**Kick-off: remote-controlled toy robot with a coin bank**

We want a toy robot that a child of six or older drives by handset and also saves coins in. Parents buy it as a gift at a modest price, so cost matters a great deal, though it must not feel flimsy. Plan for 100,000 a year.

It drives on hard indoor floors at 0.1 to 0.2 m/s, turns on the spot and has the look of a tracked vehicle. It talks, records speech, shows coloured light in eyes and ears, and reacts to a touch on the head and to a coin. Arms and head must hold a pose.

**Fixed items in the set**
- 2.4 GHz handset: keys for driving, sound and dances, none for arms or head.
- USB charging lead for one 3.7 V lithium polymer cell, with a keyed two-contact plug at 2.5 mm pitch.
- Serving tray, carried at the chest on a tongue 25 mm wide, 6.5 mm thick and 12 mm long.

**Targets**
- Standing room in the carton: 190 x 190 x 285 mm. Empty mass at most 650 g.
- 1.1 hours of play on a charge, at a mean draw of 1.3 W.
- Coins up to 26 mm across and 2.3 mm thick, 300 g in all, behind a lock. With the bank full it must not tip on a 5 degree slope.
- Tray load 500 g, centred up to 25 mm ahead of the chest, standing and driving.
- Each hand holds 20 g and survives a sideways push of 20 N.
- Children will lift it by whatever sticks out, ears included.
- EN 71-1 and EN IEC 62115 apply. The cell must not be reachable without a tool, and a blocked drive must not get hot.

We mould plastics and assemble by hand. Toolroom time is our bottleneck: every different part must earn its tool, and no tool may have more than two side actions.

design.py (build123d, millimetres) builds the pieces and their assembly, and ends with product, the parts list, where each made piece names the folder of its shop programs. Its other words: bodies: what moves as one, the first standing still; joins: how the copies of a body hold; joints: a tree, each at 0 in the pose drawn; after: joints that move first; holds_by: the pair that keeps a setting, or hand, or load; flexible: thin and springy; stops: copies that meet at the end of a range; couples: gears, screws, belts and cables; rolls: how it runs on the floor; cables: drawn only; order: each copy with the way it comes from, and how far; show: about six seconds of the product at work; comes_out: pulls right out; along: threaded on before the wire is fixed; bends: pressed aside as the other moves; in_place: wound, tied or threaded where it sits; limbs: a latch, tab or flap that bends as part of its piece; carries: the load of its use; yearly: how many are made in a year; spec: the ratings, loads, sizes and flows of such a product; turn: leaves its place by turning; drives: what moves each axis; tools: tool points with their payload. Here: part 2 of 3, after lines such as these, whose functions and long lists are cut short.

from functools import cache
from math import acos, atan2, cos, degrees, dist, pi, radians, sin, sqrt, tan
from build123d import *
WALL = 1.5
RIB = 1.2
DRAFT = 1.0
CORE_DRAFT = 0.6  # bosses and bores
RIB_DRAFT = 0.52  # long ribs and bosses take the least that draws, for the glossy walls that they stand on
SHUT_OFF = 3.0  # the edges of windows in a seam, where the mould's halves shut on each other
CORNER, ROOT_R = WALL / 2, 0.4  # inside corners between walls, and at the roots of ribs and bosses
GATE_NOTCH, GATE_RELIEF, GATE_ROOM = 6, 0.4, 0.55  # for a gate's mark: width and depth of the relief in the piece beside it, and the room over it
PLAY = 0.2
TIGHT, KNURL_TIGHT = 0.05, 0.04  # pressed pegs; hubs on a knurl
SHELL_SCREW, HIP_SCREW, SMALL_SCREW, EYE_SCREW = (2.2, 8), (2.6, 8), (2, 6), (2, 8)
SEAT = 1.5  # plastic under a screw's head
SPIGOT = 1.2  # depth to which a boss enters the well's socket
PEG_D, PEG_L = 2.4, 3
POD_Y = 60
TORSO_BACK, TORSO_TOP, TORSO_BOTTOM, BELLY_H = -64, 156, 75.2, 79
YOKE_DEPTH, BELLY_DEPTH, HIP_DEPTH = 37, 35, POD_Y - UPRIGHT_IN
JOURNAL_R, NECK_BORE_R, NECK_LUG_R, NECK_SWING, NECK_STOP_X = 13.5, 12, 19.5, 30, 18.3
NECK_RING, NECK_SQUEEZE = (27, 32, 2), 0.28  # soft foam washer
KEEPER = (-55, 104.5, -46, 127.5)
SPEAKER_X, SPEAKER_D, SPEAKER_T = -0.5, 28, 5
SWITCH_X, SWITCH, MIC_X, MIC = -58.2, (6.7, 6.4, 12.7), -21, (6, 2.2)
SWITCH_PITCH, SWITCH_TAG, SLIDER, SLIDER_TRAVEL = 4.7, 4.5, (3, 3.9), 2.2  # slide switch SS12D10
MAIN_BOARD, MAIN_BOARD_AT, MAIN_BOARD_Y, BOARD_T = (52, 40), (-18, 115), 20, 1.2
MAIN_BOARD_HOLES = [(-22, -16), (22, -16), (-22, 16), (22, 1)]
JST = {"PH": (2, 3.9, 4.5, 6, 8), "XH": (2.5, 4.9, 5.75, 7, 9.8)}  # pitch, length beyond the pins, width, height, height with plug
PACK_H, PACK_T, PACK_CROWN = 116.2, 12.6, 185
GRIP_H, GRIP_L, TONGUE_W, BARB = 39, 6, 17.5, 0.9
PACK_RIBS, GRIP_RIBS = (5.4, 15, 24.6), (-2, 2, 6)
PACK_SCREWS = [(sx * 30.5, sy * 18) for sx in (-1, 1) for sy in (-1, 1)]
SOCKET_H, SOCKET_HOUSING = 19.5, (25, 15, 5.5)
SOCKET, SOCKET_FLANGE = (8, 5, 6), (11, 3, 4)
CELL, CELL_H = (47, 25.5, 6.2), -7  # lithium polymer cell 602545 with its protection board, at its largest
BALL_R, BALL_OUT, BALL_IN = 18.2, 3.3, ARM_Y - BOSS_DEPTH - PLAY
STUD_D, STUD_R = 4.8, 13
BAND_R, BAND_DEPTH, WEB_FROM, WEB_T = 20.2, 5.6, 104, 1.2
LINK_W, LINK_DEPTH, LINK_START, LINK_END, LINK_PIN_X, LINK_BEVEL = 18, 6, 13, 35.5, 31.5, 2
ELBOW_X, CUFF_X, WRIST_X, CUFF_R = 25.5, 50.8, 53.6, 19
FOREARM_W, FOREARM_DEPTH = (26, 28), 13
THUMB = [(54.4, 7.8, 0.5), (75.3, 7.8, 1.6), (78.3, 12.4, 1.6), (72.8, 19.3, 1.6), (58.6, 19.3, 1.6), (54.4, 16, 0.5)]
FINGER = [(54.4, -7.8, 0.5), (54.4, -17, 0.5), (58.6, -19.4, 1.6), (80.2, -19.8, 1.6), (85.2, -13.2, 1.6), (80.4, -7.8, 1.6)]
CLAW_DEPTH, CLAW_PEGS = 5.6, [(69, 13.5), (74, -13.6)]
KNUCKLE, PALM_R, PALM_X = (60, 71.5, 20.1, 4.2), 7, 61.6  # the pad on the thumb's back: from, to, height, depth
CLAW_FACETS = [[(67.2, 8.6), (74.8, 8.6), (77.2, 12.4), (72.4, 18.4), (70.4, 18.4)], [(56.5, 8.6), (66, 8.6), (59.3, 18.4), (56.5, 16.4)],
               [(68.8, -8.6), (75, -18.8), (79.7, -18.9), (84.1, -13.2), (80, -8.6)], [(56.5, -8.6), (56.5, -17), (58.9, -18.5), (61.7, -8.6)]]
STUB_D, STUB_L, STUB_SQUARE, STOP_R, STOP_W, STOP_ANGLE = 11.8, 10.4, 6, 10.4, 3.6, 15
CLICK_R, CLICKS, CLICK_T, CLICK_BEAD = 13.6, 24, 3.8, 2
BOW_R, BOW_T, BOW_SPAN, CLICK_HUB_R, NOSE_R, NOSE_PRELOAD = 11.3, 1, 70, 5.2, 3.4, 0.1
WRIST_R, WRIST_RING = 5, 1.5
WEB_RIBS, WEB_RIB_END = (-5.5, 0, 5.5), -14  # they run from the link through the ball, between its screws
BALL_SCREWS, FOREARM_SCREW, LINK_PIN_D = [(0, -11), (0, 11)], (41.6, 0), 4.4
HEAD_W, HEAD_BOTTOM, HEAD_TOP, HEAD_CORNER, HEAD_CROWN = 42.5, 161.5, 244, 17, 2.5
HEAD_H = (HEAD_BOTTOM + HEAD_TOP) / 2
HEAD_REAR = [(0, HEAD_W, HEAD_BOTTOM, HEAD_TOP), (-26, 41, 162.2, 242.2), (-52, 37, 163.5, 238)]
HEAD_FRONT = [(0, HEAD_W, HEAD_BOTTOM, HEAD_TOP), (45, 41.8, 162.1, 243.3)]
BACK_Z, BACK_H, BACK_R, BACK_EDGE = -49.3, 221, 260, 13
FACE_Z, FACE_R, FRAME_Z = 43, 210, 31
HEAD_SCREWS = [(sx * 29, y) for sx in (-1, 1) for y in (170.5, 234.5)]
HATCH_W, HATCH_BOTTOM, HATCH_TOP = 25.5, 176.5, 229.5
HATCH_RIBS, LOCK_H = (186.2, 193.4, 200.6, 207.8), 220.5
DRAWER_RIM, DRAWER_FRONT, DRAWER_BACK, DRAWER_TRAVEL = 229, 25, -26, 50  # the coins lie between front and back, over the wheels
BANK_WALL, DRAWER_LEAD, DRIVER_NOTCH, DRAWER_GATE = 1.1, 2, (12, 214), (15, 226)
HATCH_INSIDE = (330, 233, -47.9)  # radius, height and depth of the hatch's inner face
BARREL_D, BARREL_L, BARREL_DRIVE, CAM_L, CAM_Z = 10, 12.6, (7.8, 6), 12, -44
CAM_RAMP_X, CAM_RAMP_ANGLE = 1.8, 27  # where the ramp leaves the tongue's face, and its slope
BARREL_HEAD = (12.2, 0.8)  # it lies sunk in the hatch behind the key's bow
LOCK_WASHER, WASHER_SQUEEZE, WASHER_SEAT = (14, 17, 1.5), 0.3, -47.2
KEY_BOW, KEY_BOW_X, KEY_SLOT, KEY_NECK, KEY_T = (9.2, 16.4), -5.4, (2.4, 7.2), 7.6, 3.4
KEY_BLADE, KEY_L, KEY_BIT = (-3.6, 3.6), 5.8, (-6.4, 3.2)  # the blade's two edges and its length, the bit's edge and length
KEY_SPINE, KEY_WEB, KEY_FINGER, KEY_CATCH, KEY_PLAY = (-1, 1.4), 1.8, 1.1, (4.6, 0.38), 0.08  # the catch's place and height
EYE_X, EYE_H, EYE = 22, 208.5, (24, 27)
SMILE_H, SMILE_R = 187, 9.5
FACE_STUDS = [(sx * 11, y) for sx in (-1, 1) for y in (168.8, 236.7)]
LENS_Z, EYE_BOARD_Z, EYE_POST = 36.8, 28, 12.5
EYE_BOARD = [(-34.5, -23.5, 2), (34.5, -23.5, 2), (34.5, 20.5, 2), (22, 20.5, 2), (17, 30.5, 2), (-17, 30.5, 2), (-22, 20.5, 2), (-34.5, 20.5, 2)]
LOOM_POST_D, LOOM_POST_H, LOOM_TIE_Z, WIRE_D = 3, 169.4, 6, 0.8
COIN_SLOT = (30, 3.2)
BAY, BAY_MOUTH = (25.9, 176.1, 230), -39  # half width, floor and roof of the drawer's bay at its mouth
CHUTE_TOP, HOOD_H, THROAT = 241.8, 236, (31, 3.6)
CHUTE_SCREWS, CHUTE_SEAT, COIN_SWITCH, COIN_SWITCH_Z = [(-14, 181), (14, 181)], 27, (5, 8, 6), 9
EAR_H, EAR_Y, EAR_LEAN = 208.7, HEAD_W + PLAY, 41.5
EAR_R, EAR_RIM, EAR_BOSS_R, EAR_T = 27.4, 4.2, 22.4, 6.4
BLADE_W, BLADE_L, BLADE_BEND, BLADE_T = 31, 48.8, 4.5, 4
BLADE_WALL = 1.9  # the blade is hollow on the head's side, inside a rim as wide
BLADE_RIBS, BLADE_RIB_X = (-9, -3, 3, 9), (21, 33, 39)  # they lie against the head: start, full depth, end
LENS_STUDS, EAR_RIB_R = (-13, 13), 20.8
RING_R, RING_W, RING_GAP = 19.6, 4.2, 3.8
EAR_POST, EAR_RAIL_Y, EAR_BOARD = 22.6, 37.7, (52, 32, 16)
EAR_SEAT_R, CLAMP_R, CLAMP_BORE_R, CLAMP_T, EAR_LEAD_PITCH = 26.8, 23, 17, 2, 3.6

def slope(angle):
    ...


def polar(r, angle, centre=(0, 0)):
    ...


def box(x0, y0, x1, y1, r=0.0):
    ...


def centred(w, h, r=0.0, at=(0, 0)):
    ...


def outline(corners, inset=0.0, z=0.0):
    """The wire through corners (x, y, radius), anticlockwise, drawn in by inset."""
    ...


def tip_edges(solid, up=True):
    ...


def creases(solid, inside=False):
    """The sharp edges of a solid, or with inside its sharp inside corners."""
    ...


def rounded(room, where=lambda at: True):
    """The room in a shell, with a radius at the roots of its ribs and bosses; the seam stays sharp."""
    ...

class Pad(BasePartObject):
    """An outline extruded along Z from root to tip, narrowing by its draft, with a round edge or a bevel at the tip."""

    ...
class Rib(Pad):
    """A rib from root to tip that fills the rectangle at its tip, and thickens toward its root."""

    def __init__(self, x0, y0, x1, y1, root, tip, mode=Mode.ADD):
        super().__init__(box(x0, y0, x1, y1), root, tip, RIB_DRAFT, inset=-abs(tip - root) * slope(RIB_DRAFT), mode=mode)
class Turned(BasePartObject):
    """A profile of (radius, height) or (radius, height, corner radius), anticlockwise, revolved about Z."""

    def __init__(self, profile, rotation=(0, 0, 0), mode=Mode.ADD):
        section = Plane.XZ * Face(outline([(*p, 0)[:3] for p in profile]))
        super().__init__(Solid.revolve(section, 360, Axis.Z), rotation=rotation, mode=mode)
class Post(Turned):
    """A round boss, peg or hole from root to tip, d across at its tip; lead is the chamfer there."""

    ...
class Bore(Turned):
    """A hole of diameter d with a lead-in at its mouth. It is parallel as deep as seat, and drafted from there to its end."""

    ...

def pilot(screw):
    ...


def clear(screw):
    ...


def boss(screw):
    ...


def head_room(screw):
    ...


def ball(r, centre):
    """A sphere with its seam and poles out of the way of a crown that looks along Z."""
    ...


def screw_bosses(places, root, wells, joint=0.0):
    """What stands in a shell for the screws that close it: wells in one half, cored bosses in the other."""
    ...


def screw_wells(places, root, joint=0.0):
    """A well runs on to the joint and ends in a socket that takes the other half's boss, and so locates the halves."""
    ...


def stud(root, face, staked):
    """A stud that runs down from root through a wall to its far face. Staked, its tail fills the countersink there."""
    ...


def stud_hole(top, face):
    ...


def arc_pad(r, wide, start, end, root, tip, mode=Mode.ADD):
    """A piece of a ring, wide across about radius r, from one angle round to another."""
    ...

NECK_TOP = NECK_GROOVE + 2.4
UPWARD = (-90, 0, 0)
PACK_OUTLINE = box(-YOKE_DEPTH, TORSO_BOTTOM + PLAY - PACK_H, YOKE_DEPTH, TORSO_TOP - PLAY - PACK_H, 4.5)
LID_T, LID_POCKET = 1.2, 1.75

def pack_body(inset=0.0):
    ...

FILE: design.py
def make_battery_case():
    """The robot's back. Squeezing the ribbed grips frees the barbs from the torso's keepers."""
    face, inside, hook = YOKE_DEPTH - 0.05, YOKE_DEPTH - WALL, TORSO_BACK - KEEPER[0] - 1.7
    with BuildPart() as hollow:
        add(pack_body(WALL))
        with Locations(*PACK_SCREWS):
            Post(boss(SMALL_SCREW), PACK_T, LID_POCKET + 1.25, mode=Mode.SUBTRACT)
    with BuildPart() as catch:
        with BuildSketch(Plane.XZ):
            Polygon((inside, 0.5), (inside + 0.15, hook - 2.6), (face - 0.3, hook - 2.6), (face + BARB, hook - 0.5), (face + BARB, hook), (face, hook), (face, 0.5), align=None)
        extrude(amount=GRIP_H / 2, both=True)
        with Locations(Plane.YZ):
            shape = [(-GRIP_H / 2 + 0.2, -GRIP_L, 2.2), (-TONGUE_W / 2, -GRIP_L, 0), (-TONGUE_W / 2 + 0.2, hook - 3, 0), (TONGUE_W / 2 - 0.2, hook - 3, 0), (TONGUE_W / 2, -GRIP_L, 0),
                     (GRIP_H / 2 - 0.2, -GRIP_L, 2.2), (GRIP_H / 2, 1, 0), (-GRIP_H / 2, 1, 0)]
            Pad(shape, inside - 1, face + 2, 0, mode=Mode.INTERSECT)
            for z in GRIP_RIBS:
                Pad(centred(33, 2, 0.95, (0, z)), face - 0.9, face + 0.6, 5, 0.4)
    with BuildPart() as case:
        add(pack_body())
        add([catch.part, mirror(catch.part, Plane.YZ, mode=Mode.PRIVATE)])
        for y in PACK_RIBS:
            crown = PACK_T - y ** 2 / (2 * PACK_CROWN)
            Pad(centred(24, 3.4, 1.6, (0, y)), crown - 1.2, crown + 0.8, 5, 0.8)
        add(hollow.part, mode=Mode.SUBTRACT)
        Pad(centred(GATE_NOTCH, 2 * GATE_RELIEF, 0, (0, PACK_OUTLINE[0][1] + WALL)), 0, LID_T + 0.5, mode=Mode.SUBTRACT)  # relief for the lid's gate
        for x in (-SOCKET[0] / 2 - 0.25 - RIB, SOCKET[0] / 2 + 0.25):  # ribs that hold the socket's flange down on the lid
            Rib(x, SOCKET_H - 2.5, x + RIB, SOCKET_H + 2.5, PACK_T - 1.9, SOCKET_FLANGE[2] - SOCKET_HOUSING[2] + 0.05)
        with Locations(*PACK_SCREWS):
            Bore(pilot(SMALL_SCREW), LID_POCKET + 1.25, LID_POCKET + SMALL_SCREW[1] + 0.5)
    return case.part


def make_battery_lid():
    wide, high, out = SOCKET_HOUSING
    with BuildPart() as lid:
        Pad(PACK_OUTLINE, 0, LID_T, inset=WALL + 0.2)
        Pad(centred(wide, high, 2.5, (0, SOCKET_H)), 0, -out, DRAFT, 0.6)
        Pad(centred(wide, high, 2.5, (0, SOCKET_H)), LID_T, LID_T - out, DRAFT, inset=LID_T, mode=Mode.SUBTRACT)
        Pad(centred(SOCKET[0] + 2.4, SOCKET[1] + 2.4, 1, (0, SOCKET_H)), 1 - out, SOCKET_FLANGE[1] - out)
        Pad(centred(SOCKET[0] + PLAY, SOCKET[1] + PLAY, 0, (0, SOCKET_H)), SOCKET_FLANGE[1] - out, -out, 0, mode=Mode.SUBTRACT)
        for way in (-1, 1):  # room for the case's sides to bend in at the grips
            Pad(centred(4, GRIP_H + 10, 1.5, (way * (YOKE_DEPTH - WALL + 1), 0)), LID_T, 0, mode=Mode.SUBTRACT)
        Pad(centred(CELL[0] + 3.7, CELL[1] + 3.7, 1.5, (0, CELL_H)), LID_T, LID_T + 2)  # the cell's tray, open at the end where its leads leave
        Pad(centred(CELL[0] + 1.5, CELL[1] + 1.5, 0.5, (0, CELL_H)), LID_T + 2, LID_T, mode=Mode.SUBTRACT)
        Pad(centred(6, CELL[1] - 8, 0, (CELL[0] / 2, CELL_H)), LID_T + 2, LID_T, mode=Mode.SUBTRACT)
        with Locations(*PACK_SCREWS):
            Post(6.4, LID_T, LID_POCKET + 1.25)
            Post(head_room(SMALL_SCREW), 0, LID_POCKET, mode=Mode.SUBTRACT)
            Post(clear(SMALL_SCREW), 0, 4, 0, mode=Mode.SUBTRACT)
    return lid.part


def make_cell():
    with BuildPart() as cell:
        Pad(centred(*CELL[:2], 1.5), 0, CELL[2], 0, 1)
    return cell.part


def make_battery_socket():
    """Two contacts at 2.5 pitch in a keyed mouth."""
    with BuildPart() as socket:
        Pad(centred(*SOCKET[:2]), 0, SOCKET[2], 0)
        Pad(centred(SOCKET_FLANGE[0], SOCKET[1]), *SOCKET_FLANGE[1:], 0)
        Pad(centred(6, 3), 0, 4, 0, mode=Mode.SUBTRACT)
        Pad(centred(2, 1, 0, (0, 1.5)), 0, 4, 0, mode=Mode.SUBTRACT)
        with Locations((-1.25, 0), (1.25, 0)):
            Post(0.7, SOCKET[2], SOCKET[2] + 1.5, 0)
    return socket.part


def make_battery_plug():
    """Its nose enters the socket; the torso's rib lies between its two flanges, and lets it float 0.4 each way."""
    with BuildPart() as plug:
        Pad(centred(5.9, 2.9), 1.7, 4.6, 0)
        Pad(centred(5.9, 2.9), 4.6, 5.6, 30)
        for size, root, tip in (((9, 6), 0.7, 1.7), ((7, 4), -0.7, 0.7), ((9, 6), -2.7, -0.7)):
            Pad(centred(*size), root, tip, 0)
        Pad(centred(1.8, 0.9, 0, (0, 1.45)), 1.7, 4.6, 0)
        with Locations((-1.25, 0), (1.25, 0)):
            Post(0.7, -2.7, -4.2, 0)
    return plug.part


def make_speaker():
    with BuildPart() as speaker:
        Turned([(0, 0.8), (SPEAKER_D / 2 - 1.5, 0.3), (SPEAKER_D / 2 - 1.5, 0), (SPEAKER_D / 2, 0), (SPEAKER_D / 2, 2.4), (8, 2.4), (7.5, SPEAKER_T), (0, SPEAKER_T)])
    return speaker.part


def make_microphone():
    with BuildPart() as mic:
        Post(MIC[0], 0, MIC[1], 0, 0.2)
    return mic.part


def make_power_switch():
    """A slide switch: case with three tags above, slider below."""
    with BuildPart() as switch:
        Pad(centred(SWITCH[0], SWITCH[2]), 0, SWITCH[1], 0)
        Pad(centred(*SLIDER, 0.3, (0, -SLIDER_TRAVEL / 2)), 0, -3, 0)
        for y in (-SWITCH_PITCH, 0, SWITCH_PITCH):
            Pad(centred(1.3, 0.8, 0, (0, y)), SWITCH[1], SWITCH[1] + SWITCH_TAG, 0)
    return switch.part


def connector(series, ways):
    """A keyed JST socket with its plug in it."""
    pitch, ends, wide, high, mated = JST[series]
    row = pitch * (ways - 1)
    with BuildPart() as part:
        Pad(centred(row + ends, wide, 0, (0, -0.55)), 0, high, 0)
        Pad(centred(row + ends - 0.9, wide - 1.3, 0, (0, -0.3)), high, mated, 0)
        Pad(centred(row, 0.6, 0, (0, wide / 2 - 0.55)), 2, high, 0, mode=Mode.SUBTRACT)
    return part.part


def make_neck_ring():
    bore, across, thick = NECK_RING
    with BuildPart() as washer:
        Turned(box(bore / 2, -thick, across / 2, 0))
    return washer.part


def make_main_board():
    with BuildPart() as board:
        Pad(centred(*MAIN_BOARD, 2), 0, BOARD_T, 0)
        with Locations(*MAIN_BOARD_HOLES):
            Post(2.2, 0, BOARD_T, 0, mode=Mode.SUBTRACT)
    return board.part


# ---------------------------------------------------------------- arms; each piece serves both sides

ALONG_X = (0, 90, 0)
STUB_END, BALL_JOINT = -BALL_IN - STUB_L, -WEB_T - SPIGOT


def sector(r, start, z0, z1):
    """The fan behind the shoulder's axis, from start degrees round to the same angle below."""
    return Pad([(0, 0, 0), (*polar(r, start), 0), (-r, r, 0), (-r, -r, 0), (*polar(r, -start), 0)], z0, z1, 0, mode=Mode.PRIVATE)


def ball_notches(way, mode=Mode.SUBTRACT):
    """Where the upper arm's link and the web of its band leave the ball."""
    Pad(box(12, -LINK_W / 2 - 0.15, 22, LINK_W / 2 + 0.15), 0, way * (LINK_DEPTH + 0.1), DRAFT, bevel=LINK_BEVEL - 0.1, mode=mode)
    with BuildPart() as gap:
        add(sector(26, WEB_FROM - 1, 0, way * (WEB_T + 0.05)))
        Post(30, -3, 3, 0, mode=Mode.SUBTRACT)
    add(gap.part, mode=mode)


@cache
def cap_body(inset=0.0):
    r = BALL_R - 0.1 - inset
    with BuildPart() as body:
        Turned([(0, 0), (r + 0.1, 0), (r - 0.35, BALL_OUT + r, r - 1), (0, BALL_OUT + r)], (0, 0, 150))
    return body.part


def make_shoulder_cap():
    top = BALL_OUT + sqrt(BALL_R ** 2 - STUD_R ** 2) + 1.4
    with BuildPart() as hollow:
        add(cap_body(WALL))
        with Locations(*BALL_SCREWS):
            Post(boss(SHELL_SCREW), 24, 0, RIB_DRAFT, mode=Mode.SUBTRACT)
    with BuildPart() as cap:
        add(cap_body())
        with PolarLocations(STUD_R - 0.7, 6):
            Turned([(0, top - 7), (STUD_D / 2 + 0.3, top - 7), (STUD_D / 2 + 0.1, top + 0.4, STUD_D / 2 - 0.1), (0, top + 0.4)])
        add(hollow.part, mode=Mode.SUBTRACT)
        with Locations(*BALL_SCREWS):  # the bosses pass through the upper arm's web into the drum's sockets
            Post(boss(SHELL_SCREW) - 0.06, 0, BALL_JOINT, lead=0.3)
            Bore(pilot(SHELL_SCREW), BALL_JOINT, 15.5)
        ball_notches(1)
    return cap.part


@cache
def drum_body(inset=0.0):
    r, stub = BALL_R - inset, STUB_D / 2 - inset
    with BuildPart() as body:
        Turned([(0, STUB_END + inset), (stub, STUB_END + inset, 0.4), (stub + 0.12, inset - BALL_IN), (r - 0.5, inset - BALL_IN, max(1.4 - inset, 0.3)), (r, 0), (0, 0)])
    return body.part


def make_shoulder_drum():
    """The ball's inner half, with the stub that turns in the torso."""
    with BuildPart() as hollow:
        add(drum_body(WALL))
        screw_bosses(BALL_SCREWS, -BALL_IN, True, BALL_JOINT)
        Post(4.8, STUB_END, STUB_END + 6, mode=Mode.SUBTRACT)
    with BuildPart() as drum:
        add(drum_body())
        add(hollow.part, mode=Mode.SUBTRACT)
        Pad(centred(STUB_SQUARE, STUB_SQUARE, 0.6), STUB_END, STUB_END - CLICK_T + SEAT, edge=0.3)
        Bore(pilot(HIP_SCREW), STUB_END - CLICK_T + SEAT, STUB_END + 7)
        for turn in (0, 180):
            arc_pad(STOP_R, STOP_W, turn - STOP_ANGLE, turn + STOP_ANGLE, -BALL_IN, -BALL_IN - 2)
        screw_wells(BALL_SCREWS, -BALL_IN, BALL_JOINT)
        ball_notches(-1)
    return drum.part


def make_click_wheel():
    """It keeps the stub in its bore. Two bows, each held at both ends, press a blunt nose between the torso's beads on flanks of 24 degrees, alike both ways.."""
    half_pitch, reach = pi / CLICKS, NOSE_R + CLICK_BEAD / 2
    nose = CLICK_R * cos(half_pitch) - sqrt(reach ** 2 - (CLICK_R * sin(half_pitch)) ** 2) + NOSE_PRELOAD
    with BuildSketch() as bow:
        Circle(BOW_R + BOW_T / 2)
        Polygon((0, 0), polar(3 * BOW_R, 90 - BOW_SPAN), (0, 3 * BOW_R), polar(3 * BOW_R, 90 + BOW_SPAN), align=None, mode=Mode.INTERSECT)
        fillet(bow.vertices().filter_by(lambda v: v.Y > 1), 2)
        with Locations((0, nose)):
            Circle(NOSE_R)
    with BuildSketch() as window:
        Circle(BOW_R - BOW_T / 2)
        with Locations((0, BOW_T / sin(radians(BOW_SPAN)))):
            Polygon((0, 0), polar(3 * BOW_R, 90 - BOW_SPAN), (0, 3 * BOW_R), polar(3 * BOW_R, 90 + BOW_SPAN), align=None, mode=Mode.INTERSECT)
        fillet(window.vertices().filter_by(lambda v: v.Y > 2), 2 - BOW_T)
    with BuildPart() as part:
        with BuildSketch():
            with PolarLocations(0, 2):
                add(bow.sketch)
                add(window.sketch, mode=Mode.SUBTRACT)
            Circle(CLICK_HUB_R)
            with Locations(*[(0, way * (STUB_D / 2 - 0.3)) for way in (-1, 1)]):  # tabs that bear on the bearing's end
                RectangleRounded(6, 5, 1.5)
        extrude(amount=-CLICK_T + 0.9)
        Post(2 * CLICK_HUB_R - 0.4, -CLICK_T + 0.9, -CLICK_T)
        Pad(centred(STUB_SQUARE + 0.15, STUB_SQUARE + 0.15, 0.5), 0, SEAT - CLICK_T, mode=Mode.SUBTRACT)
        Post(clear(HIP_SCREW), 0, -CLICK_T, 0, mode=Mode.SUBTRACT)
    return part.part


def link_body(inset=0.0):
    return Pad(box(LINK_START, -LINK_W / 2, LINK_END, LINK_W / 2), 0, LINK_DEPTH - inset, DRAFT, 0, inset, LINK_BEVEL - 0.6 * inset, mode=Mode.PRIVATE)


LINK_PEG = (22, 4)


def make_upper_arm_half():
    """Link, web and the band that wraps the ball. Peg and socket lie either side of the axis, so two of it pair up; ball and forearm hold the pair shut."""
    with BuildPart() as band:
        Turned([(BALL_R + 0.1, 0), (BAND_R, 0), (BAND_R - 0.15, BAND_DEPTH, 1.1), (BALL_R + 0.2, BAND_DEPTH)])
        with Locations(Plane.XZ):
            Pad([(-30, -1, 0), (-0.5, -1, 0), (-0.8, BAND_DEPTH + 0.2, 5), (-30, BAND_DEPTH + 0.2, 0)], -30, 30, 0, mode=Mode.INTERSECT)
    with BuildPart() as web:
        Post(2 * BALL_R + 1.5, 0, WEB_T, 0)
        add(sector(26, WEB_FROM, 0, WEB_T), mode=Mode.INTERSECT)
        Post(2 * (BALL_R - WALL) - 0.5, 0, WEB_T, 0)
    with BuildPart() as half:
        add([band.part, web.part, link_body()])
        for y in WEB_RIBS:  # ribs lead a sideways push on the arm to the ball's rear rim
            Rib(WEB_RIB_END, y - RIB / 2, LINK_START + 1, y + RIB / 2, WEB_T, LINK_DEPTH)
        fillet(creases(half.part, True).filter_by(lambda edge: edge.center().length < BALL_R - WALL and abs(edge.center().Y) < LINK_W / 2 - ROOT_R), ROOT_R)
        add(link_body(1.4), mode=Mode.SUBTRACT)
        x, y = LINK_PEG
        with Locations((x, y), (x, -y)):
            Post(4.4, LINK_DEPTH - 1, 0)
        with Locations((x, y)):
            Post(PEG_D + TIGHT, 0, -PEG_L, 0, 0.3)
        with Locations((x, -y)):
            Bore(PEG_D, 0, LINK_DEPTH - 1.4, PEG_L)
        with Locations(*BALL_SCREWS, (LINK_PIN_X, 0)):
            Post(LINK_PIN_D + 0.25, 0, LINK_DEPTH, 0, mode=Mode.SUBTRACT)
    return half.part


@cache
def forearm_body(inset=0.0):
    """A square sleeve with a raised panel on its side, a ridge along its seam and a round cuff; with inset, what lies that far inside it."""
    rear, front = (w / 2 for w in FOREARM_W)
    with BuildPart() as body:
        Pad([(ELBOW_X, -rear, 4.5), (CUFF_X + 8, -front, 4.5), (CUFF_X + 8, front, 4.5), (ELBOW_X, rear, 4.5)], 0, FOREARM_DEPTH - inset, DRAFT, 4 - inset, inset)
        Pad(box(31.5, -8.2, CUFF_X + 8, 8.2, 3), 5, FOREARM_DEPTH + 1.4 - inset, DRAFT, 1.3 - inset, inset)
        if not inset:
            Pad([(31.5, -rear - 1.2, 2), (CUFF_X + 8, -front - 1.3, 2), (CUFF_X + 8, front + 1.3, 2), (31.5, rear + 1.2, 2)], 0, 6.5, DRAFT, 1.5)
        end = CUFF_X + 1.4 - inset
        Turned([(0, 0), (40, 0), (40, end - 1.4), (0, end)], ALONG_X, Mode.INTERSECT)
        if not inset:
            Turned([(0, CUFF_X - 1), (CUFF_R, CUFF_X - 0.1, 0.9), (CUFF_R, WRIST_X - 0.7, 0.9), (0, WRIST_X + 0.2)], ALONG_X)
            split(bisect_by=Plane.XY)
    return body.part


def forearm_openings(mode=Mode.SUBTRACT):
    Pad(box(ELBOW_X - 2, -LINK_W / 2 - 0.1, ELBOW_X + 3, LINK_W / 2 + 0.1), 0, LINK_DEPTH + 0.05, DRAFT, bevel=LINK_BEVEL - 0.1, mode=mode)
    Post(2 * WRIST_R + 0.3, CUFF_X - 3, WRIST_X + 2, 0, rotation=ALONG_X, mode=mode)


FOREARM_ROOT = FOREARM_DEPTH + 2


def forearm_half(inner):
    """Its pin holds the upper arm's link, and its cuff traps the claw. The inner half has the screw's well."""
    with BuildPart() as hollow:
        add(forearm_body(WALL))
        screw_bosses([FOREARM_SCREW], FOREARM_ROOT, inner)
        with Locations((LINK_PIN_X, 0)):
            Post(LINK_PIN_D, FOREARM_ROOT, 2, lead=0.4, mode=Mode.SUBTRACT)
        for x0, x1 in ((ELBOW_X, ELBOW_X + 3), (LINK_END - 3, LINK_END - 1.5)):  # ribs that bear on the link's sides
            for y0 in (LINK_W / 2 + 0.1, -LINK_W / 2 - 6.1):
                Rib(x0, y0, x1, y0 + 6, FOREARM_ROOT, 0, mode=Mode.SUBTRACT)
    with BuildPart() as half:
        add(forearm_body())
        add(hollow.part, mode=Mode.SUBTRACT)
        forearm_openings()
        if inner:
            screw_wells([FOREARM_SCREW], FOREARM_ROOT)
        with Locations((LINK_PIN_X, 0)):
            Bore(2, 2, 11, lead=0.1)
    return half.part


def make_forearm_outer_half():
    return forearm_half(False)


def make_forearm_inner_half():
    return forearm_half(True)


WRIST_FLANGE = CUFF_X - 0.3 - 0.8 * WRIST_RING


@cache
def claw_body(inset=0.0):
    """Wrist disc with its raised palm, flanged stub, thumb and finger; with inset, what lies that far inside them."""
    disc = WRIST_X + 0.05
    with BuildPart() as body:
        if inset:
            back, r = WRIST_FLANGE - 1.7 + inset, WRIST_R - inset
            Turned([(0, back), (r, back + 0.15), (r, disc + inset), (CUFF_R - 2 - inset, disc + 0.4 + inset), (CUFF_R - 2 - inset, disc + 4.6 - inset), (0, disc + 7.5 - inset)], ALONG_X)
        else:
            Turned([(0, WRIST_FLANGE - 1.9), (WRIST_R + 2, WRIST_FLANGE - 1.6), (WRIST_R + 2, WRIST_FLANGE - 0.1), (WRIST_R, WRIST_FLANGE), (WRIST_R, disc - 0.05),
                    (CUFF_R - 0.6, disc + 0.35), (CUFF_R - 1, disc + 4.2, 2.2), (PALM_R + 0.4, disc + 6.2), (PALM_R, PALM_X - 0.3), (0, PALM_X)], ALONG_X)
        split(bisect_by=Plane.XY)
        for finger in (THUMB, FINGER):
            Pad(finger, 0, CLAW_DEPTH - inset, DRAFT, 0, inset)
    return body.part


def claw_half(pegs):
    """The pegs locate the halves, and solvent cement joins pegs and seam."""
    with BuildPart() as hollow:
        add(claw_body(1.4))
        with Locations(*CLAW_PEGS):
            Post(4.4, CLAW_DEPTH, 0, mode=Mode.SUBTRACT)
    with BuildPart() as half:
        add(claw_body())
        Pad(box(KNUCKLE[0], KNUCKLE[2] - 1.6, KNUCKLE[1], KNUCKLE[2], 0.6), 0, KNUCKLE[3], DRAFT, 0.4)
        for facet in CLAW_FACETS:
            Pad([(*p, 0) for p in facet], CLAW_DEPTH, CLAW_DEPTH + 0.5, 20)
        add(hollow.part, mode=Mode.SUBTRACT)
        with Locations(*CLAW_PEGS):
            if pegs:
                Post(PEG_D - 0.06, 0, -PEG_L, 0, 0.3)
            else:
                Bore(PEG_D, 0, CLAW_DEPTH - 1.4, PEG_L)
        if not pegs:
            mirror(about=Plane.XY, mode=Mode.REPLACE)
    return half.part


def make_claw_peg_half():
    return claw_half(True)


def make_claw_socket_half():
    return claw_half(False)


# ---------------------------------------------------------------- head

def head_section(z, half, bottom, top, inset):
    """Flat crown and chin, and cheeks that swell by HEAD_CROWN."""
    swell = ((top - bottom) ** 2 / 4 + HEAD_CROWN ** 2) / (2 * HEAD_CROWN)
    with BuildSketch(Plane.XY.offset(z)) as section:
        with Locations((0, (top + bottom) / 2)):
            Rectangle(3 * half, top - bottom - 2 * inset)
        for way in (-1, 1):
            with Locations((way * (half - swell), (top + bottom) / 2)):
                Circle(swell - inset, mode=Mode.INTERSECT)
        fillet(section.vertices().filter_by(lambda v: abs(v.Y - (top + bottom) / 2) > 1), HEAD_CORNER - inset)
    return section.sketch.face().outer_wire()


def face_ball(inset=0.0):
    return ball(FACE_R - inset, (0, HEAD_H, FACE_Z - FACE_R))


def back_ball(inset=0.0):
    return ball(BACK_R - inset, (0, BACK_H, BACK_Z + BACK_R))


@cache
def head_body(front, inset=0.0):
    """The outside of a head shell; with inset, what lies that far inside it."""
    with BuildPart() as body:
        add(Solid.make_loft([head_section(*row, inset) for row in (HEAD_FRONT if front else HEAD_REAR)], ruled=front))
        if not front:
            add(back_ball(inset), mode=Mode.INTERSECT)
            fillet(body.faces().filter_by(GeomType.SPHERE)[0].edges(), BACK_EDGE - inset)
        elif inset:
            split(bisect_by=Plane.XY.offset(FRAME_Z + WALL - inset), keep=Keep.BOTTOM)
        else:
            add(face_ball(), mode=Mode.INTERSECT)
    return body.part


def face_prism(inset, lean):
    """The outline of the face from the frame on, inset from the head's; lean draws it in toward the front."""
    row = HEAD_FRONT[1][1:]
    return Solid.make_loft([head_section(FRAME_Z + WALL, *row, inset), head_section(FACE_Z + 1, *row, inset + lean)], ruled=True)


EAR_WINDOW = [EAR_POST * f(radians(EAR_LEAN)) + 2.3 for f in (cos, sin)]

def head_openings(way, mode=Mode.SUBTRACT):
    """What opens the seam: neck, coin slot, and the windows in whose corners the ears' posts stand."""
    Post(2 * JOURNAL_R + 0.4, HEAD_BOTTOM - 3, HEAD_BOTTOM + 3, 0, rotation=UPWARD, mode=mode)
    Pad(centred(COIN_SLOT[0], 8, 0, (0, HEAD_TOP)), 0, way * COIN_SLOT[1] / 2, mode=mode)
    deep, high = EAR_WINDOW
    mouth = high + deep * slope(SHUT_OFF)
    window = [(0, EAR_H - mouth, 0), (way * deep, EAR_H - high, 2.2), (way * deep, EAR_H + high, 2.2), (0, EAR_H + mouth, 0)]
    with Locations(Plane.ZY):
        for x in (-HEAD_W - 3, EAR_RAIL_Y - 1):
            Pad(window[::way], x, x + HEAD_W + 4 - EAR_RAIL_Y, 0, mode=mode)


RAIL_H = EAR_WINDOW[1] + 2


def ear_rails(root):
    """The ears' clamps bear on these from inside; their draft draws each ear onto its seat as the shells close."""
    for y in (EAR_H - RAIL_H, EAR_H + RAIL_H):
        for x in (-HEAD_W - 2, EAR_RAIL_Y):
            Rib(x, y - RIB / 2, x + HEAD_W + 2 - EAR_RAIL_Y, y + RIB / 2, root, 0, mode=Mode.SUBTRACT)


def ear_seats(front):
    """Level lands on the crowned cheeks, under the ears' rims."""
    way, top = (1, EAR_H + 21) if front else (-1, EAR_H + 6)
    with BuildPart() as seat:
        with Locations(Location((0, EAR_H, 0), ALONG_X)):
            Post(2 * EAR_SEAT_R, EAR_Y - 3.6, EAR_Y + 1, 0)
        Pad(box(EAR_Y - 10, EAR_H - 40, EAR_Y, top), 0, way * 40, RIB_DRAFT, mode=Mode.INTERSECT)
        if front:
            Pad(box(EAR_Y - 5.5, EAR_H + EAR_SEAT_R - 1.2, EAR_Y, EAR_H + EAR_SEAT_R), 0, 3, RIB_DRAFT)
    return [seat.part, seat.part.mirror(Plane.YZ)]


HEAD_ROOT, BOSS_CORE_Z = BACK_Z - 2, 9.5


def hatch_opening(mode=Mode.SUBTRACT):
    Pad(box(-HATCH_W, HATCH_BOTTOM, HATCH_W, HATCH_TOP, 0.6), HEAD_ROOT, -41, inset=-0.1, mode=mode)


def make_head_rear_shell():
    """It carries no wire, and closes the head last."""
    side, floor = BAY[0] + BANK_WALL + 0.1, BAY[1] - BANK_WALL - 0.1
    with BuildPart() as hollow:
        add(head_body(False, WALL))
        screw_bosses(HEAD_SCREWS, HEAD_ROOT, True)
        ear_rails(HEAD_ROOT)
        for x0, x1 in ((4 - side, -GATE_NOTCH / 2), (GATE_NOTCH / 2, side - 4)):  # a collar takes the mouth of the drawer's bay, and is open at the bay's gate
            Rib(x0, floor - RIB, x1, floor, HEAD_ROOT, BAY_MOUTH + 2.5, mode=Mode.SUBTRACT)
        for way in (-1, 1):
            Rib(way * (side + RIB / 2) - RIB / 2, HEAD_SCREWS[0][1], way * (side + RIB / 2) + RIB / 2, HEAD_SCREWS[1][1], HEAD_ROOT, BAY_MOUTH + 2.5, mode=Mode.SUBTRACT)
            Rib(way * 1.8 - RIB / 2, HATCH_TOP + 0.6, way * 1.8 + RIB / 2, HEAD_TOP, HEAD_ROOT, CAM_Z - PLAY, mode=Mode.SUBTRACT)  # the cam's strike
    with BuildPart() as shell:
        add(head_body(False))
        add(ear_seats(False))
        add(rounded(hollow.part, lambda at: at.Y > HATCH_BOTTOM or abs(at.X) > side - 3), mode=Mode.SUBTRACT)
        hatch_opening()
        screw_wells(HEAD_SCREWS, HEAD_ROOT)
        head_openings(-1)
    return shell.part


def make_head_front_shell():
    """It carries all that is wired, so that every lead is plugged in from behind while the head is open."""
    with BuildPart() as hollow:
        add(head_body(True, WALL))
        fillet(tip_edges(hollow.part), CORNER)
        with Locations(*HEAD_SCREWS):
            Post(boss(SHELL_SCREW), FRAME_Z + 1, 0, RIB_DRAFT, mode=Mode.SUBTRACT)
        with Locations(*CHUTE_SCREWS):
            Post(boss(SMALL_SCREW) + 0.4, FRAME_Z + 1, CHUTE_SEAT + BANK_WALL, mode=Mode.SUBTRACT)
        ear_rails(FRAME_Z + 1)
        for x in (-NECK_STOP_X, NECK_STOP_X):  # the ends of these ribs stop the neck
            Rib(x - RIB / 2, HEAD_BOTTOM, x + RIB / 2, NECK_TOP + 0.3, FRAME_Z + 1, 0.1, mode=Mode.SUBTRACT)
        with Locations((0, LOOM_POST_H)):  # the loom is tied to this post
            Post(LOOM_POST_D, FRAME_Z + 1, LOOM_TIE_Z - 3, mode=Mode.SUBTRACT)
    with BuildPart() as shell:
        add(head_body(True))
        add(ear_seats(True))
        add([*rounded(hollow.part), face_prism(WALL, -0.2)], mode=Mode.SUBTRACT)
        Pad(centred(GATE_NOTCH, 2 * GATE_RELIEF, 0, (0, HEAD_FRONT[1][2] + WALL)), FACE_Z + 1, FRAME_Z + WALL, inset=-0.1, mode=Mode.SUBTRACT)  # relief for the face panel's gate
        Pad(box(-37, 187, 37, 232, 14), FRAME_Z - 0.5, FRAME_Z + 2, mode=Mode.SUBTRACT)
        with Locations(*FACE_STUDS):
            stud_hole(FRAME_Z + WALL, FRAME_Z)
        with Locations(*HEAD_SCREWS):  # these bosses are cored from behind the face
            Bore(pilot(SHELL_SCREW), 0, BOSS_CORE_Z - 1.2)
            Post(2.3, FRAME_Z + WALL, BOSS_CORE_Z, RIB_DRAFT, mode=Mode.SUBTRACT)
        with Locations(*CHUTE_SCREWS):
            Post(boss(SMALL_SCREW), FRAME_Z + WALL, FRAME_Z + 4.5)
            Bore(pilot(SMALL_SCREW), CHUTE_SEAT + BANK_WALL, FRAME_Z + 3.3)
        head_openings(1)
    return shell.part


def eyes(grow, root, tip, mode=Mode.ADD):
    """Two oval prisms, grown from the eyes' outline, that narrow toward tip."""
    lean = abs(tip - root) * slope(DRAFT)
    oval = lambda x, z, g: Wire([Pos(x, EYE_H, z) * Rot(0, 0, 90) * Edge.make_ellipse(EYE[1] / 2 + g, EYE[0] / 2 + g)])
    add([Solid.make_loft([oval(x, root, grow), oval(x, tip, grow - lean)], ruled=True) for x in (-EYE_X, EYE_X)], mode=mode)


EYE_POSTS = [(0, EYE_H - EYE_POST), (0, EYE_H + EYE_POST)]


def face_body(inset=0.0):
    return face_prism(WALL + 0.15 + inset, 0.2) & face_ball(inset)


def make_face_panel(staked=True):
    with BuildPart() as hollow:
        add(face_body(WALL))
        fillet(hollow.faces().filter_by(GeomType.SPHERE)[0].edges(), CORNER)
        with Locations(*FACE_STUDS):
            Post(3.6, FACE_Z, FRAME_Z + WALL, mode=Mode.SUBTRACT)
        with Locations(*EYE_POSTS):
            Post(boss(SMALL_SCREW) + 0.1, FACE_Z, FRAME_Z + WALL, mode=Mode.SUBTRACT)
    with BuildPart() as smile:
        with BuildSketch(Plane.XY.offset(FRAME_Z)):
            with BuildLine(mode=Mode.PRIVATE) as path:
                CenterArc((0, SMILE_H), SMILE_R, 205, 130)
            SlotArc(path.line.edge(), 1.4)
        extrude(amount=15)
        add(face_ball(0.4), mode=Mode.SUBTRACT)
    with BuildPart() as face:
        add(face_body())
        add([hollow.part, smile.part], mode=Mode.SUBTRACT)
        eyes(0.2, LENS_Z, FACE_Z + 1, Mode.SUBTRACT)
        with Locations(*FACE_STUDS):
            stud(FRAME_Z + WALL, FRAME_Z, staked)
        with Locations(*EYE_POSTS):
            Post(boss(SMALL_SCREW), FRAME_Z + WALL, EYE_BOARD_Z + RIB)
            Bore(pilot(SMALL_SCREW), EYE_BOARD_Z + RIB, FACE_Z - 2)
    return face.part


def lens_domes(inset=0.0):
    with BuildPart() as domes:
        eyes(0.05 - inset, LENS_Z, FACE_Z + 1)
        add(face_ball(inset), mode=Mode.INTERSECT)
    return domes.part


def make_eye_lens():
    """Both eyes, milky, on one bar; their flanges lie behind the face."""
    with BuildPart() as lens:
        eyes(1.4, LENS_Z, LENS_Z + 1.3)
        Pad(centred(2 * EYE_X - 10, 8, 0, (0, EYE_H)), LENS_Z, LENS_Z + 1.3)
        add(lens_domes())
        add(lens_domes(1.2), mode=Mode.SUBTRACT)
    return lens.part


def make_eye_baffle():
    """Two tubes that keep each lamp's light to its eye and press the lenses home.."""
    with BuildPart() as baffle:
        eyes(1.2, EYE_BOARD_Z, LENS_Z)
        Pad(centred(2 * EYE_X - 8, 14, 0, (0, EYE_H)), EYE_BOARD_Z, EYE_BOARD_Z + RIB)
        Pad(centred(8, 2 * EYE_POST + 8, 3.5, (0, EYE_H)), EYE_BOARD_Z, EYE_BOARD_Z + RIB)
        eyes(0, LENS_Z, EYE_BOARD_Z, Mode.SUBTRACT)
        with Locations(*EYE_POSTS):
            Post(clear(SMALL_SCREW), EYE_BOARD_Z, EYE_BOARD_Z + 2, 0, mode=Mode.SUBTRACT)
    return baffle.part


def make_eye_board():
    with BuildPart() as board:
        Pad(EYE_BOARD, 0, BOARD_T, 0)
        with Locations((0, -EYE_POST), (0, EYE_POST)):
            Post(2.2, 0, BOARD_T, 0, mode=Mode.SUBTRACT)
    return board.part


def make_loom_tie():
    """Drawn tight round the post and the five wires that lie on it."""
    r, top = LOOM_POST_D / 2 + 0.04, LOOM_POST_D / 2 + WIRE_D + 0.2
    loop = [(-1.2, -r, 1.5), (1.2, -r, 1.5), (2.35, top, 0.3), (-2.35, top, 0.3)]
    with BuildPart() as tie:
        Pad(loop, -1.25, 1.25, 0, inset=-0.9)
        Pad(box(2.4, -1.2, 6.2, 2.8, 0.5), -2.2, 2.2, 0)
        Pad(loop, -1.25, 1.25, 0, mode=Mode.SUBTRACT)
    return tie.part


def make_touch_foil():
    with BuildPart() as foil:
        Box(36, 0.1, 20, align=(Align.CENTER, Align.MAX, Align.MIN))
    return foil.part


# ---------------------------------------------------------------- coin bank

def hatch_inside(inset=0.0):
    r, high, deep = HATCH_INSIDE
    return ball(r + inset, (0, high, deep + r))


def drawer_body(inset, top):
    """The box's outline in plan, drafted from its floor up to top; its front edge below is bevelled as a lead-in."""
    half, lean, floor = HATCH_W - 0.25, (HATCH_TOP - top) * slope(CORE_DRAFT), HATCH_BOTTOM + 0.25
    with BuildPart() as body:
        with Locations(Plane.XZ):
            Pad([(-half, -55, 0), (half, -55, 0), (half, DRAWER_FRONT, 3), (-half, DRAWER_FRONT, 3)], -top, -floor - inset, edge=0.8 * inset, inset=inset + lean)
        split(bisect_by=Plane((0, floor, DRAWER_FRONT - 0.5 - DRAWER_LEAD), z_dir=(0, 1, -1)).offset(inset))
    return body.part


DRAWER_NOSE_H = DRAWER_RIM - DRAWER_LEAD


def over_rim():
    """All that lies above the drawer's rim, which ramps down to the front as a lead-in, and the notch through which the cam is put on and its screw driven."""
    wide, low = DRIVER_NOTCH
    top = wide / 2 + (HATCH_TOP + 1 - low) * slope(SHUT_OFF)
    with BuildPart() as room:
        Pad([(-wide / 2, low, 3), (wide / 2, low, 3), (top, HATCH_TOP + 1, 0), (-top, HATCH_TOP + 1, 0)], DRAWER_BACK - 3, DRAWER_FRONT + 2, 0)
        split(bisect_by=Plane((0, low, DRAWER_FRONT + 0.2), z_dir=(0, slope(SHUT_OFF), -1)))
        with Locations(Plane.ZY):
            Pad([(-70, DRAWER_RIM, 0), (DRAWER_FRONT - 10, DRAWER_RIM, 0), (DRAWER_FRONT - 4, DRAWER_NOSE_H, 0), (60, DRAWER_NOSE_H, 0), (60, HEAD_TOP + 10, 0), (-70, HEAD_TOP + 10, 0)], -60, 60, 0)
    return room.part


LOCK_SWING, LUG_ANGLE, KEY_FLEX = 90, 20, 4.2
BARREL_SEAT = BACK_Z + BARREL_HEAD[1]


def make_coin_drawer():
    """A deep open box whose back wall is the ribbed hatch. A partition keeps the coins forward and away from the lock."""
    with BuildPart() as hollow:
        add(drawer_body(BANK_WALL, HATCH_TOP + 1))
        with Locations(Plane.XZ):
            Rib(-30, DRAWER_BACK - BANK_WALL, 30, DRAWER_BACK, -HATCH_BOTTOM, -HATCH_TOP - 2, mode=Mode.SUBTRACT)
        add(hatch_inside(), mode=Mode.INTERSECT)
    walls = lambda edge: edge.center().Y < HATCH_TOP and edge.center().Z < 0
    rooms = [room.fillet(BANK_WALL / 2, creases(room).filter_by(walls)) for room in hollow.solids()]
    with BuildPart() as drawer:
        add(drawer_body(0, HATCH_TOP - 0.25))
        add(back_ball(), mode=Mode.INTERSECT)
        for y in HATCH_RIBS:
            crown = BACK_Z + (BACK_H - y) ** 2 / (2 * BACK_R)
            Pad(centred(22.5, 3.4, 1.6, (0, y)), crown + 1.2, crown - 1, 5, 0.8)
        add([*rooms, over_rim() & hatch_inside()], mode=Mode.SUBTRACT)
        with Locations(Location((0, LOCK_H, WASHER_SEAT), (-CORE_DRAFT, 0, 0))):  # the washer's flat seat
            Pad(box(-9.5, -12, 9.5, HATCH_TOP - LOCK_H - 0.3), 0, -1, 0)
        with Locations((0, LOCK_H)):  # the barrel's bore and the seat of its head, with a quarter-turn notch for its lug and a slot for the key's bit
            Post(BARREL_D + 0.3, BACK_Z - 1, -46.5, 0, mode=Mode.SUBTRACT)
            Post(BARREL_HEAD[0] + 0.3, BACK_Z - 1, BARREL_SEAT + 0.05, 0, mode=Mode.SUBTRACT)
            arc_pad(BARREL_HEAD[0] / 2 - 0.85, 2, 90 - LUG_ANGLE, 90 + LOCK_SWING + LUG_ANGLE, BACK_Z - 1, -46.5, Mode.SUBTRACT)
            Pad(box(-KEY_WEB / 2 - 0.3, KEY_BIT[0] - 0.3, KEY_WEB / 2 + 0.3, 0), BACK_Z - 1, -46.5, 0, mode=Mode.SUBTRACT)
    return drawer.part


BARREL_END, KEY_Z = BACK_Z + BARREL_L, BACK_Z
CAM_FACE = WASHER_SEAT + (1 - WASHER_SQUEEZE) * LOCK_WASHER[2]


def barrel_flats(grow, root, tip):
    """Two flats carry the key's torque to the cam."""
    with BuildPart() as part:
        Post(BARREL_DRIVE[0] + 2 * grow, root, tip)
        Pad(centred(BARREL_DRIVE[1] + 2 * grow, 12), root, tip, mode=Mode.INTERSECT)
    return part.part


def keyway(mode=Mode.SUBTRACT):
    """The key's spine lies on its two ledges; between them it is open along the barrel's underside, where the bit stands out."""
    end, wide, narrow = KEY_Z + KEY_L + 0.2, KEY_T / 2 + 2 * KEY_PLAY, KEY_WEB / 2 + 2 * KEY_PLAY
    ledge, roof, low = KEY_SPINE[0] - KEY_PLAY, KEY_BLADE[1] + KEY_PLAY, KEY_BIT[0] - 0.2
    half = [(narrow, low, 0), (narrow, ledge, 0), (wide, ledge, 0), (wide, roof, 0)]
    Pad([*half, *[(-x, y, r) for x, y, r in half[::-1]]], KEY_Z, end, mode=mode)


def make_lock_barrel():
    """Its face lies flush with the hatch; a flat on its head takes the gate's mark."""
    neck_end = CAM_Z + 0.6
    with BuildPart() as barrel:
        Post(BARREL_HEAD[0], BARREL_SEAT, KEY_Z, 3)
        split(bisect_by=Plane((BARREL_HEAD[0] / 2 - GATE_ROOM, 0, KEY_Z), z_dir=(-1, 0, slope(3))))
        Post(BARREL_D - 0.1, BARREL_SEAT, neck_end)
        add(barrel_flats(0, neck_end, BARREL_END))
        arc_pad(BARREL_HEAD[0] / 2 - 0.8, 1.5, 90 - LUG_ANGLE, 90 + LUG_ANGLE, BARREL_SEAT, WASHER_SEAT)
        keyway()
        Pad(box(-KEY_T / 2 - 0.3, KEY_BLADE[1] - 0.1, KEY_T / 2 + 0.3, BARREL_D), BARREL_END, KEY_Z + KEY_CATCH[0], mode=Mode.SUBTRACT)  # the window for the key's catch
        Bore(pilot(SMALL_SCREW), BARREL_END, BARREL_END - 5.4)
    return barrel.part


def cam_ramp():
    """The ramp on the tongue's leading edge rides up the strike, and draws the drawer home."""
    with BuildPart() as wedge:
        Pad(box(0, LOCK_WASHER[1] / 2, CAM_RAMP_X + 2, CAM_L + 1), CAM_Z, CAM_Z + 2, SHUT_OFF)
        split(bisect_by=Plane((CAM_RAMP_X, 0, CAM_Z), z_dir=(slope(CAM_RAMP_ANGLE), 0, -1)))
    return wedge.part


def make_lock_cam():
    """Locked, its tongue stands up behind the strike. Its skirt presses the foam washer on the hatch, and leaves room for the key's bit.."""
    bore, across, _ = LOCK_WASHER
    with BuildPart() as cam:
        Post(across, CAM_Z, CAM_FACE)
        Post(across - 0.2, CAM_Z, CAM_Z + 2)
        Post(10.8, CAM_Z + 2, BARREL_END + 1.3)
        Pad([(-3.5, 0, 0), (3.5, 0, 0), (3, CAM_L, 2), (-3, CAM_L, 2)], CAM_Z, CAM_Z + 2)
        add(cam_ramp(), mode=Mode.SUBTRACT)
        Post(bore, CAM_FACE, CAM_Z + 0.8, mode=Mode.SUBTRACT)
        add(barrel_flats(0.08, CAM_Z, BARREL_END), mode=Mode.SUBTRACT)
        Post(clear(SMALL_SCREW), BARREL_END, BARREL_END + 2, 0, mode=Mode.SUBTRACT)
    return cam.part


def make_lock_washer():
    bore, across, thick = LOCK_WASHER
    with BuildPart() as washer:
        Turned(box(bore / 2, -thick, across / 2, 0))
    return washer.part


def make_key():
    """An oval bow on a short neck; X runs into the lock. The catch on its sprung finger keeps it in the barrel. Turned to open, its bit lies behind the hatch, so that the key pulls the drawer out."""
    (deep, high), (low, top), (bit, bit_l), (catch, rise) = KEY_BOW, KEY_BLADE, KEY_BIT, KEY_CATCH
    face = KEY_T / 2 + 0.2
    oval = lambda z: Wire([Pos(KEY_BOW_X, 0, z) * Rot(0, 0, 90) * Edge.make_ellipse(high / 2 - abs(z) * slope(DRAFT), deep / 2 - abs(z) * slope(DRAFT))])
    web = [(-1, low, 0), (KEY_L - bit_l, low, 0.3), (KEY_L - bit_l, bit, 0.4), (KEY_L, bit, 0.8), (KEY_L - 0.1, 0, 0), (-1, 0, 0)]
    spine = [(-1, KEY_SPINE[0], 0), (KEY_L, KEY_SPINE[0], 0.6), (KEY_L, KEY_SPINE[1], 0.6), (-1, KEY_SPINE[1], 0)]
    finger = [(-1, top - KEY_FINGER, 0), (KEY_L, top - KEY_FINGER, 0), (KEY_L, top - 0.05, 0), (catch + 0.65, top + rise, 0), (catch + 0.4, top + rise, 0), (catch, top, 0), (-1, top, 0)]
    with BuildPart() as key:
        for way in (-1, 1):
            bow = Solid.make_loft([oval(0), oval(way * face)], ruled=True)
            add(bow.fillet(0.9, tip_edges(bow, way > 0)))
            Pad(box(KEY_BOW_X, -KEY_NECK / 2, 0, KEY_NECK / 2), 0, way * (KEY_T / 2 + 0.05), 0)
            Pad(web, 0, way * KEY_WEB / 2)
            Pad(spine, 0, way * KEY_T / 2)
            Pad(finger, 0, way * KEY_T / 2, 0)
        Pad(centred(*KEY_SLOT, KEY_SLOT[0] / 2 - 0.05, (KEY_BOW_X, 0)), -KEY_T, KEY_T, 0, mode=Mode.SUBTRACT)
    return key.part


BAY_END = DRAWER_FRONT + 0.05
BAY_LEAN = slope(RIB_DRAFT)
COIN_SWITCH_H = BAY[2] + BANK_WALL - (COIN_SWITCH_Z - BAY_MOUTH) * BAY_LEAN + COIN_SWITCH[1] / 2


@cache
def bay_body(grow=0.0):
    """The room of the drawer's bay, and of the hood behind the slot in which a coin can fall over; with grow, what lies that far outside it."""
    half, floor, roof = BAY
    with BuildPart() as body:
        Pad(box(-half, floor, half, roof, 1.2), BAY_MOUTH, BAY_END + grow, RIB_DRAFT, BANK_WALL / 2 + grow, -grow)
        Pad(box(-THROAT[0] / 2 - 0.9, roof - 5, THROAT[0] / 2 + 0.9, HOOD_H + 0.4, 0.9), BAY_MOUTH, THROAT[1] / 2 + grow, RIB_DRAFT, inset=-grow)
        if grow == BANK_WALL:
            fillet(creases(body.part, True).filter_by(lambda edge: edge.center().Z < 0), BANK_WALL / 2)
    return body.part


def coin_way(mode=Mode.SUBTRACT):
    """The short throat under the slot, and the notch through which the switch's leaf reaches into it."""
    with Locations(Plane.XZ):
        Pad(centred(THROAT[0], THROAT[1] - 0.1), -CHUTE_TOP, 0.5 - HOOD_H, mode=mode)
        Pad(box(-2, 0, 2, THROAT[1] / 2 + 2), -CHUTE_TOP, 4 - HOOD_H, mode=mode)


def make_coin_chute():
    """A short throat over a closed bay, which guides the drawer and keeps coins from the neck and the boards when the drawer is out. Coins fall free for 58 mm and scatter.."""
    (wide, _, deep), roof = COIN_SWITCH, BAY[2]
    with BuildPart() as chute:
        add(bay_body(BANK_WALL))
        with Locations(Plane.XZ):
            Pad(centred(THROAT[0] + 2 * RIB + 0.2, THROAT[1] + 2 * BANK_WALL - 0.02, 0.5), -HOOD_H - 0.5, -CHUTE_TOP)
        for way in (-1, 1):  # the switch's seat: cheeks, and stops for its face
            Rib(way * (wide / 2 + 0.75) - RIB / 2, roof, way * (wide / 2 + 0.75) + RIB / 2, HOOD_H, THROAT[1] / 2 + 0.5, COIN_SWITCH_Z + deep)
            Rib(way * (wide / 2 + 0.2) - RIB / 2, roof, way * (wide / 2 + 0.2) + RIB / 2, HOOD_H - 1, THROAT[1] / 2 + 0.5, COIN_SWITCH_Z)
        with Locations(*CHUTE_SCREWS):
            Post(head_room(SMALL_SCREW) + 2 * BANK_WALL, BAY_END, CHUTE_SEAT + BANK_WALL)
            Post(head_room(SMALL_SCREW), BAY_END, CHUTE_SEAT, mode=Mode.SUBTRACT)
            Post(clear(SMALL_SCREW), CHUTE_SEAT, CHUTE_SEAT + 2, 0, mode=Mode.SUBTRACT)
        add(bay_body(), mode=Mode.SUBTRACT)
        with Locations(*EYE_POSTS):  # room for the heads of the eye board's screws
            Post(head_room(EYE_SCREW) + 0.5, BAY_END, BAY_END + 2, 0, mode=Mode.SUBTRACT)
        with Locations(DRAWER_GATE):  # and for the mark of the drawer's gate
            Pad(centred(8, 4, 1.9), BAY_END, BAY_END + 2, 0, mode=Mode.SUBTRACT)
        coin_way()
    return chute.part


def make_coin_switch():
    """A leaf switch: body, two tags behind, and the leaf that lies across the coin's way and is pushed down by it."""
    with BuildPart() as switch:
        Pad(centred(*COIN_SWITCH[:2]), 0, COIN_SWITCH[2], 0)
        for y in (-1.5, 1.5):
            Pad(centred(1.4, 0.4, 0, (0, y)), COIN_SWITCH[2], COIN_SWITCH[2] + 2.5, 0)
        with Locations(Location((0, COIN_SWITCH[1] / 2 - 0.3, 0.1), (80, 0, 0))):
            Box(3, 10.4, 0.3, align=(Align.CENTER, Align.MAX, Align.CENTER))
    return switch.part


# ---------------------------------------------------------------- ears; each piece serves both sides

BLADE_ROOT = EAR_R + 2.6


def blade_plane(z):
    """The blade leans in toward the head from the disc on."""
    return Plane((BLADE_ROOT, 0, z), x_dir=(cos(radians(BLADE_BEND)), 0, -sin(radians(BLADE_BEND))), z_dir=(sin(radians(BLADE_BEND)), 0, cos(radians(BLADE_BEND))))


def blade_outline(start):
    r = BLADE_W / 2
    return [(start, -r, 0), (BLADE_L + r, -r, r), (BLADE_L + r, r, r), (start, r, 0)]


def ear_underside():
    """All that lies on the head's side of an ear."""
    side = [(-70, -40, 0), (110, -40, 0), (110, (BLADE_ROOT - 110) * slope(BLADE_BEND), 0), (BLADE_ROOT, 0, 0), (-70, 0, 0)]
    return Solid.extrude(Plane.XZ.offset(-70) * Face(outline(side)), (0, -140, 0))


@cache
def ear_body(inset=0.0):
    wall = inset * BLADE_WALL / WALL
    with BuildPart() as blade:
        Pad(blade_outline(0), -6, 8, DRAFT, 0, wall - 0.08)
        split(bisect_by=blade_plane(BLADE_T - wall), keep=Keep.BOTTOM)
        fillet(tip_edges(blade.part), max(2.2 - wall, CORNER))
        split(bisect_by=Plane.YZ.offset(EAR_R - 13.4 + 2 * inset))
    with BuildPart() as body:
        Turned([(0, -6), (EAR_R + 0.2 - inset, -6), (EAR_R - 0.1 - inset, EAR_RIM - inset, 2.4 - inset), (EAR_BOSS_R - 0.5 * inset, EAR_RIM - inset),
                (EAR_BOSS_R - 1 - 0.5 * inset, EAR_T - inset, 1.8 - inset), (0, EAR_T - inset)])
        add(blade.part)
        add(ear_underside(), mode=Mode.SUBTRACT)
    return body.part


def light_arcs(grow, root, tip, mode=Mode.ADD):
    """The ring's two arcs; the bridges between them lie along the blade."""
    with BuildPart() as arcs:
        Post(2 * (RING_R + grow), root, tip, 0)
        Post(2 * (RING_R - RING_W - grow), root, tip, 0, mode=Mode.SUBTRACT)
        Pad(centred(3 * RING_R, RING_GAP - 2 * grow), root, tip, 0, mode=Mode.SUBTRACT)
    add(arcs.part, mode=mode)


EAR_POSTS = [(-EAR_POST, 0), (EAR_POST, 0)]
LENS_FACE = EAR_T - WALL
CLAMP_Z = EAR_RAIL_Y - sqrt(CLAMP_R ** 2 - (RAIL_H - RIB / 2) ** 2) * slope(RIB_DRAFT) - EAR_Y
EAR_BOARD_Z = CLAMP_Z - CLAMP_T - BOARD_T


def make_ear(staked=True):
    """One hollow moulding. Short ribs lead the blade's root into a ring in the disc and the post that holds it."""
    start, full, end = (x - BLADE_ROOT for x in BLADE_RIB_X)
    rib = [(start, 0.7, 0), (full, 0.1, 0), (end + 1.5, BLADE_T - BLADE_WALL + 0.5, 0), (start, BLADE_T + 1, 0)]
    with BuildPart() as hollow:
        add(ear_body(WALL))
        with Locations(*EAR_POSTS):
            Post(boss(SMALL_SCREW) + 0.2, EAR_T, 1, mode=Mode.SUBTRACT)
        Turned([(EAR_RIB_R, 0.3), (EAR_RIB_R + RIB, 0.3), (EAR_RIB_R + RIB + 0.1, EAR_T), (EAR_RIB_R - 0.1, EAR_T)], mode=Mode.SUBTRACT)
        with Locations(blade_plane(0).location * Plane.XZ.location):
            for y in BLADE_RIBS:
                Pad(rib, y - RIB / 2, y + RIB / 2, 0, mode=Mode.SUBTRACT)
    with BuildPart() as ear:
        add(ear_body())
        add(hollow.part, mode=Mode.SUBTRACT)
        with Locations(*EAR_POSTS):
            Post(boss(SMALL_SCREW), 1, CLAMP_Z)
            Bore(pilot(SMALL_SCREW), CLAMP_Z, 2)
        with Locations(*[(x, 0) for x in LENS_STUDS]):
            stud(LENS_FACE, LENS_FACE - RIB, staked)
        light_arcs(0, EAR_T - 2, EAR_T + 1, Mode.SUBTRACT)
    return ear.part


def make_ring_lens():
    """A milky ring that spreads the lamps' light; its arcs stand in the ear's windows."""
    with BuildPart() as lens:
        Turned([(9.5, LENS_FACE - RIB), (RING_R + 0.5, LENS_FACE - RIB), (RING_R + 0.45, LENS_FACE), (9.55, LENS_FACE)])
        light_arcs(-0.15, LENS_FACE, EAR_T)
        with Locations(*[(x, 0) for x in LENS_STUDS]):
            stud_hole(LENS_FACE, LENS_FACE - RIB)
    return lens.part


def make_ear_clamp():
    """Screwed to the ear's posts, it bears on the rails inside the head, and takes the pull on the ear off the lamps' board.."""
    with BuildPart() as clamp:
        Post(2 * CLAMP_R, 0, CLAMP_T, 0)
        Pad(centred(2 * EAR_POST + 5.6, 5.6, 2.75), 0, CLAMP_T, 0)
        Post(2 * CLAMP_BORE_R, 0, CLAMP_T, 0, mode=Mode.SUBTRACT)
        with Locations(*EAR_POSTS):
            Post(clear(SMALL_SCREW), 0, CLAMP_T, 0, mode=Mode.SUBTRACT)
    return clamp.part


def ear_board_outline():
    x, y, end = (v / 2 for v in EAR_BOARD)
    half = [(x, end), (x - 12, y - 2), (6, y), (-6, y), (12 - x, y - 2), (-x, end)]
    return [(way * u, way * v, 0) for way in (1, -1) for u, v in half]


def make_ear_board():
    with BuildPart() as board:
        Pad(ear_board_outline(), 0, BOARD_T, 0)
        with Locations(*EAR_POSTS):
            Post(2.2, 0, BOARD_T, 0, mode=Mode.SUBTRACT)
    return board.part


# ---------------------------------------------------------------- where the pieces stand; of each pair the right one comes first

SIDE = Location((0, 0, 0), (90, 0, 0))
FLIP = Location((0, 0, 0), (0, 180, 0))
OVER = Location((0, 0, 0), (180, 0, 0))
SIDES = (("right", -1), ("left", 1))
BOXES = [Pos(0, way * POD_Y) * SIDE for _, way in SIDES]  # both gearboxes lie the same way round
PODS = [BOXES[0], BOXES[1] * FLIP]
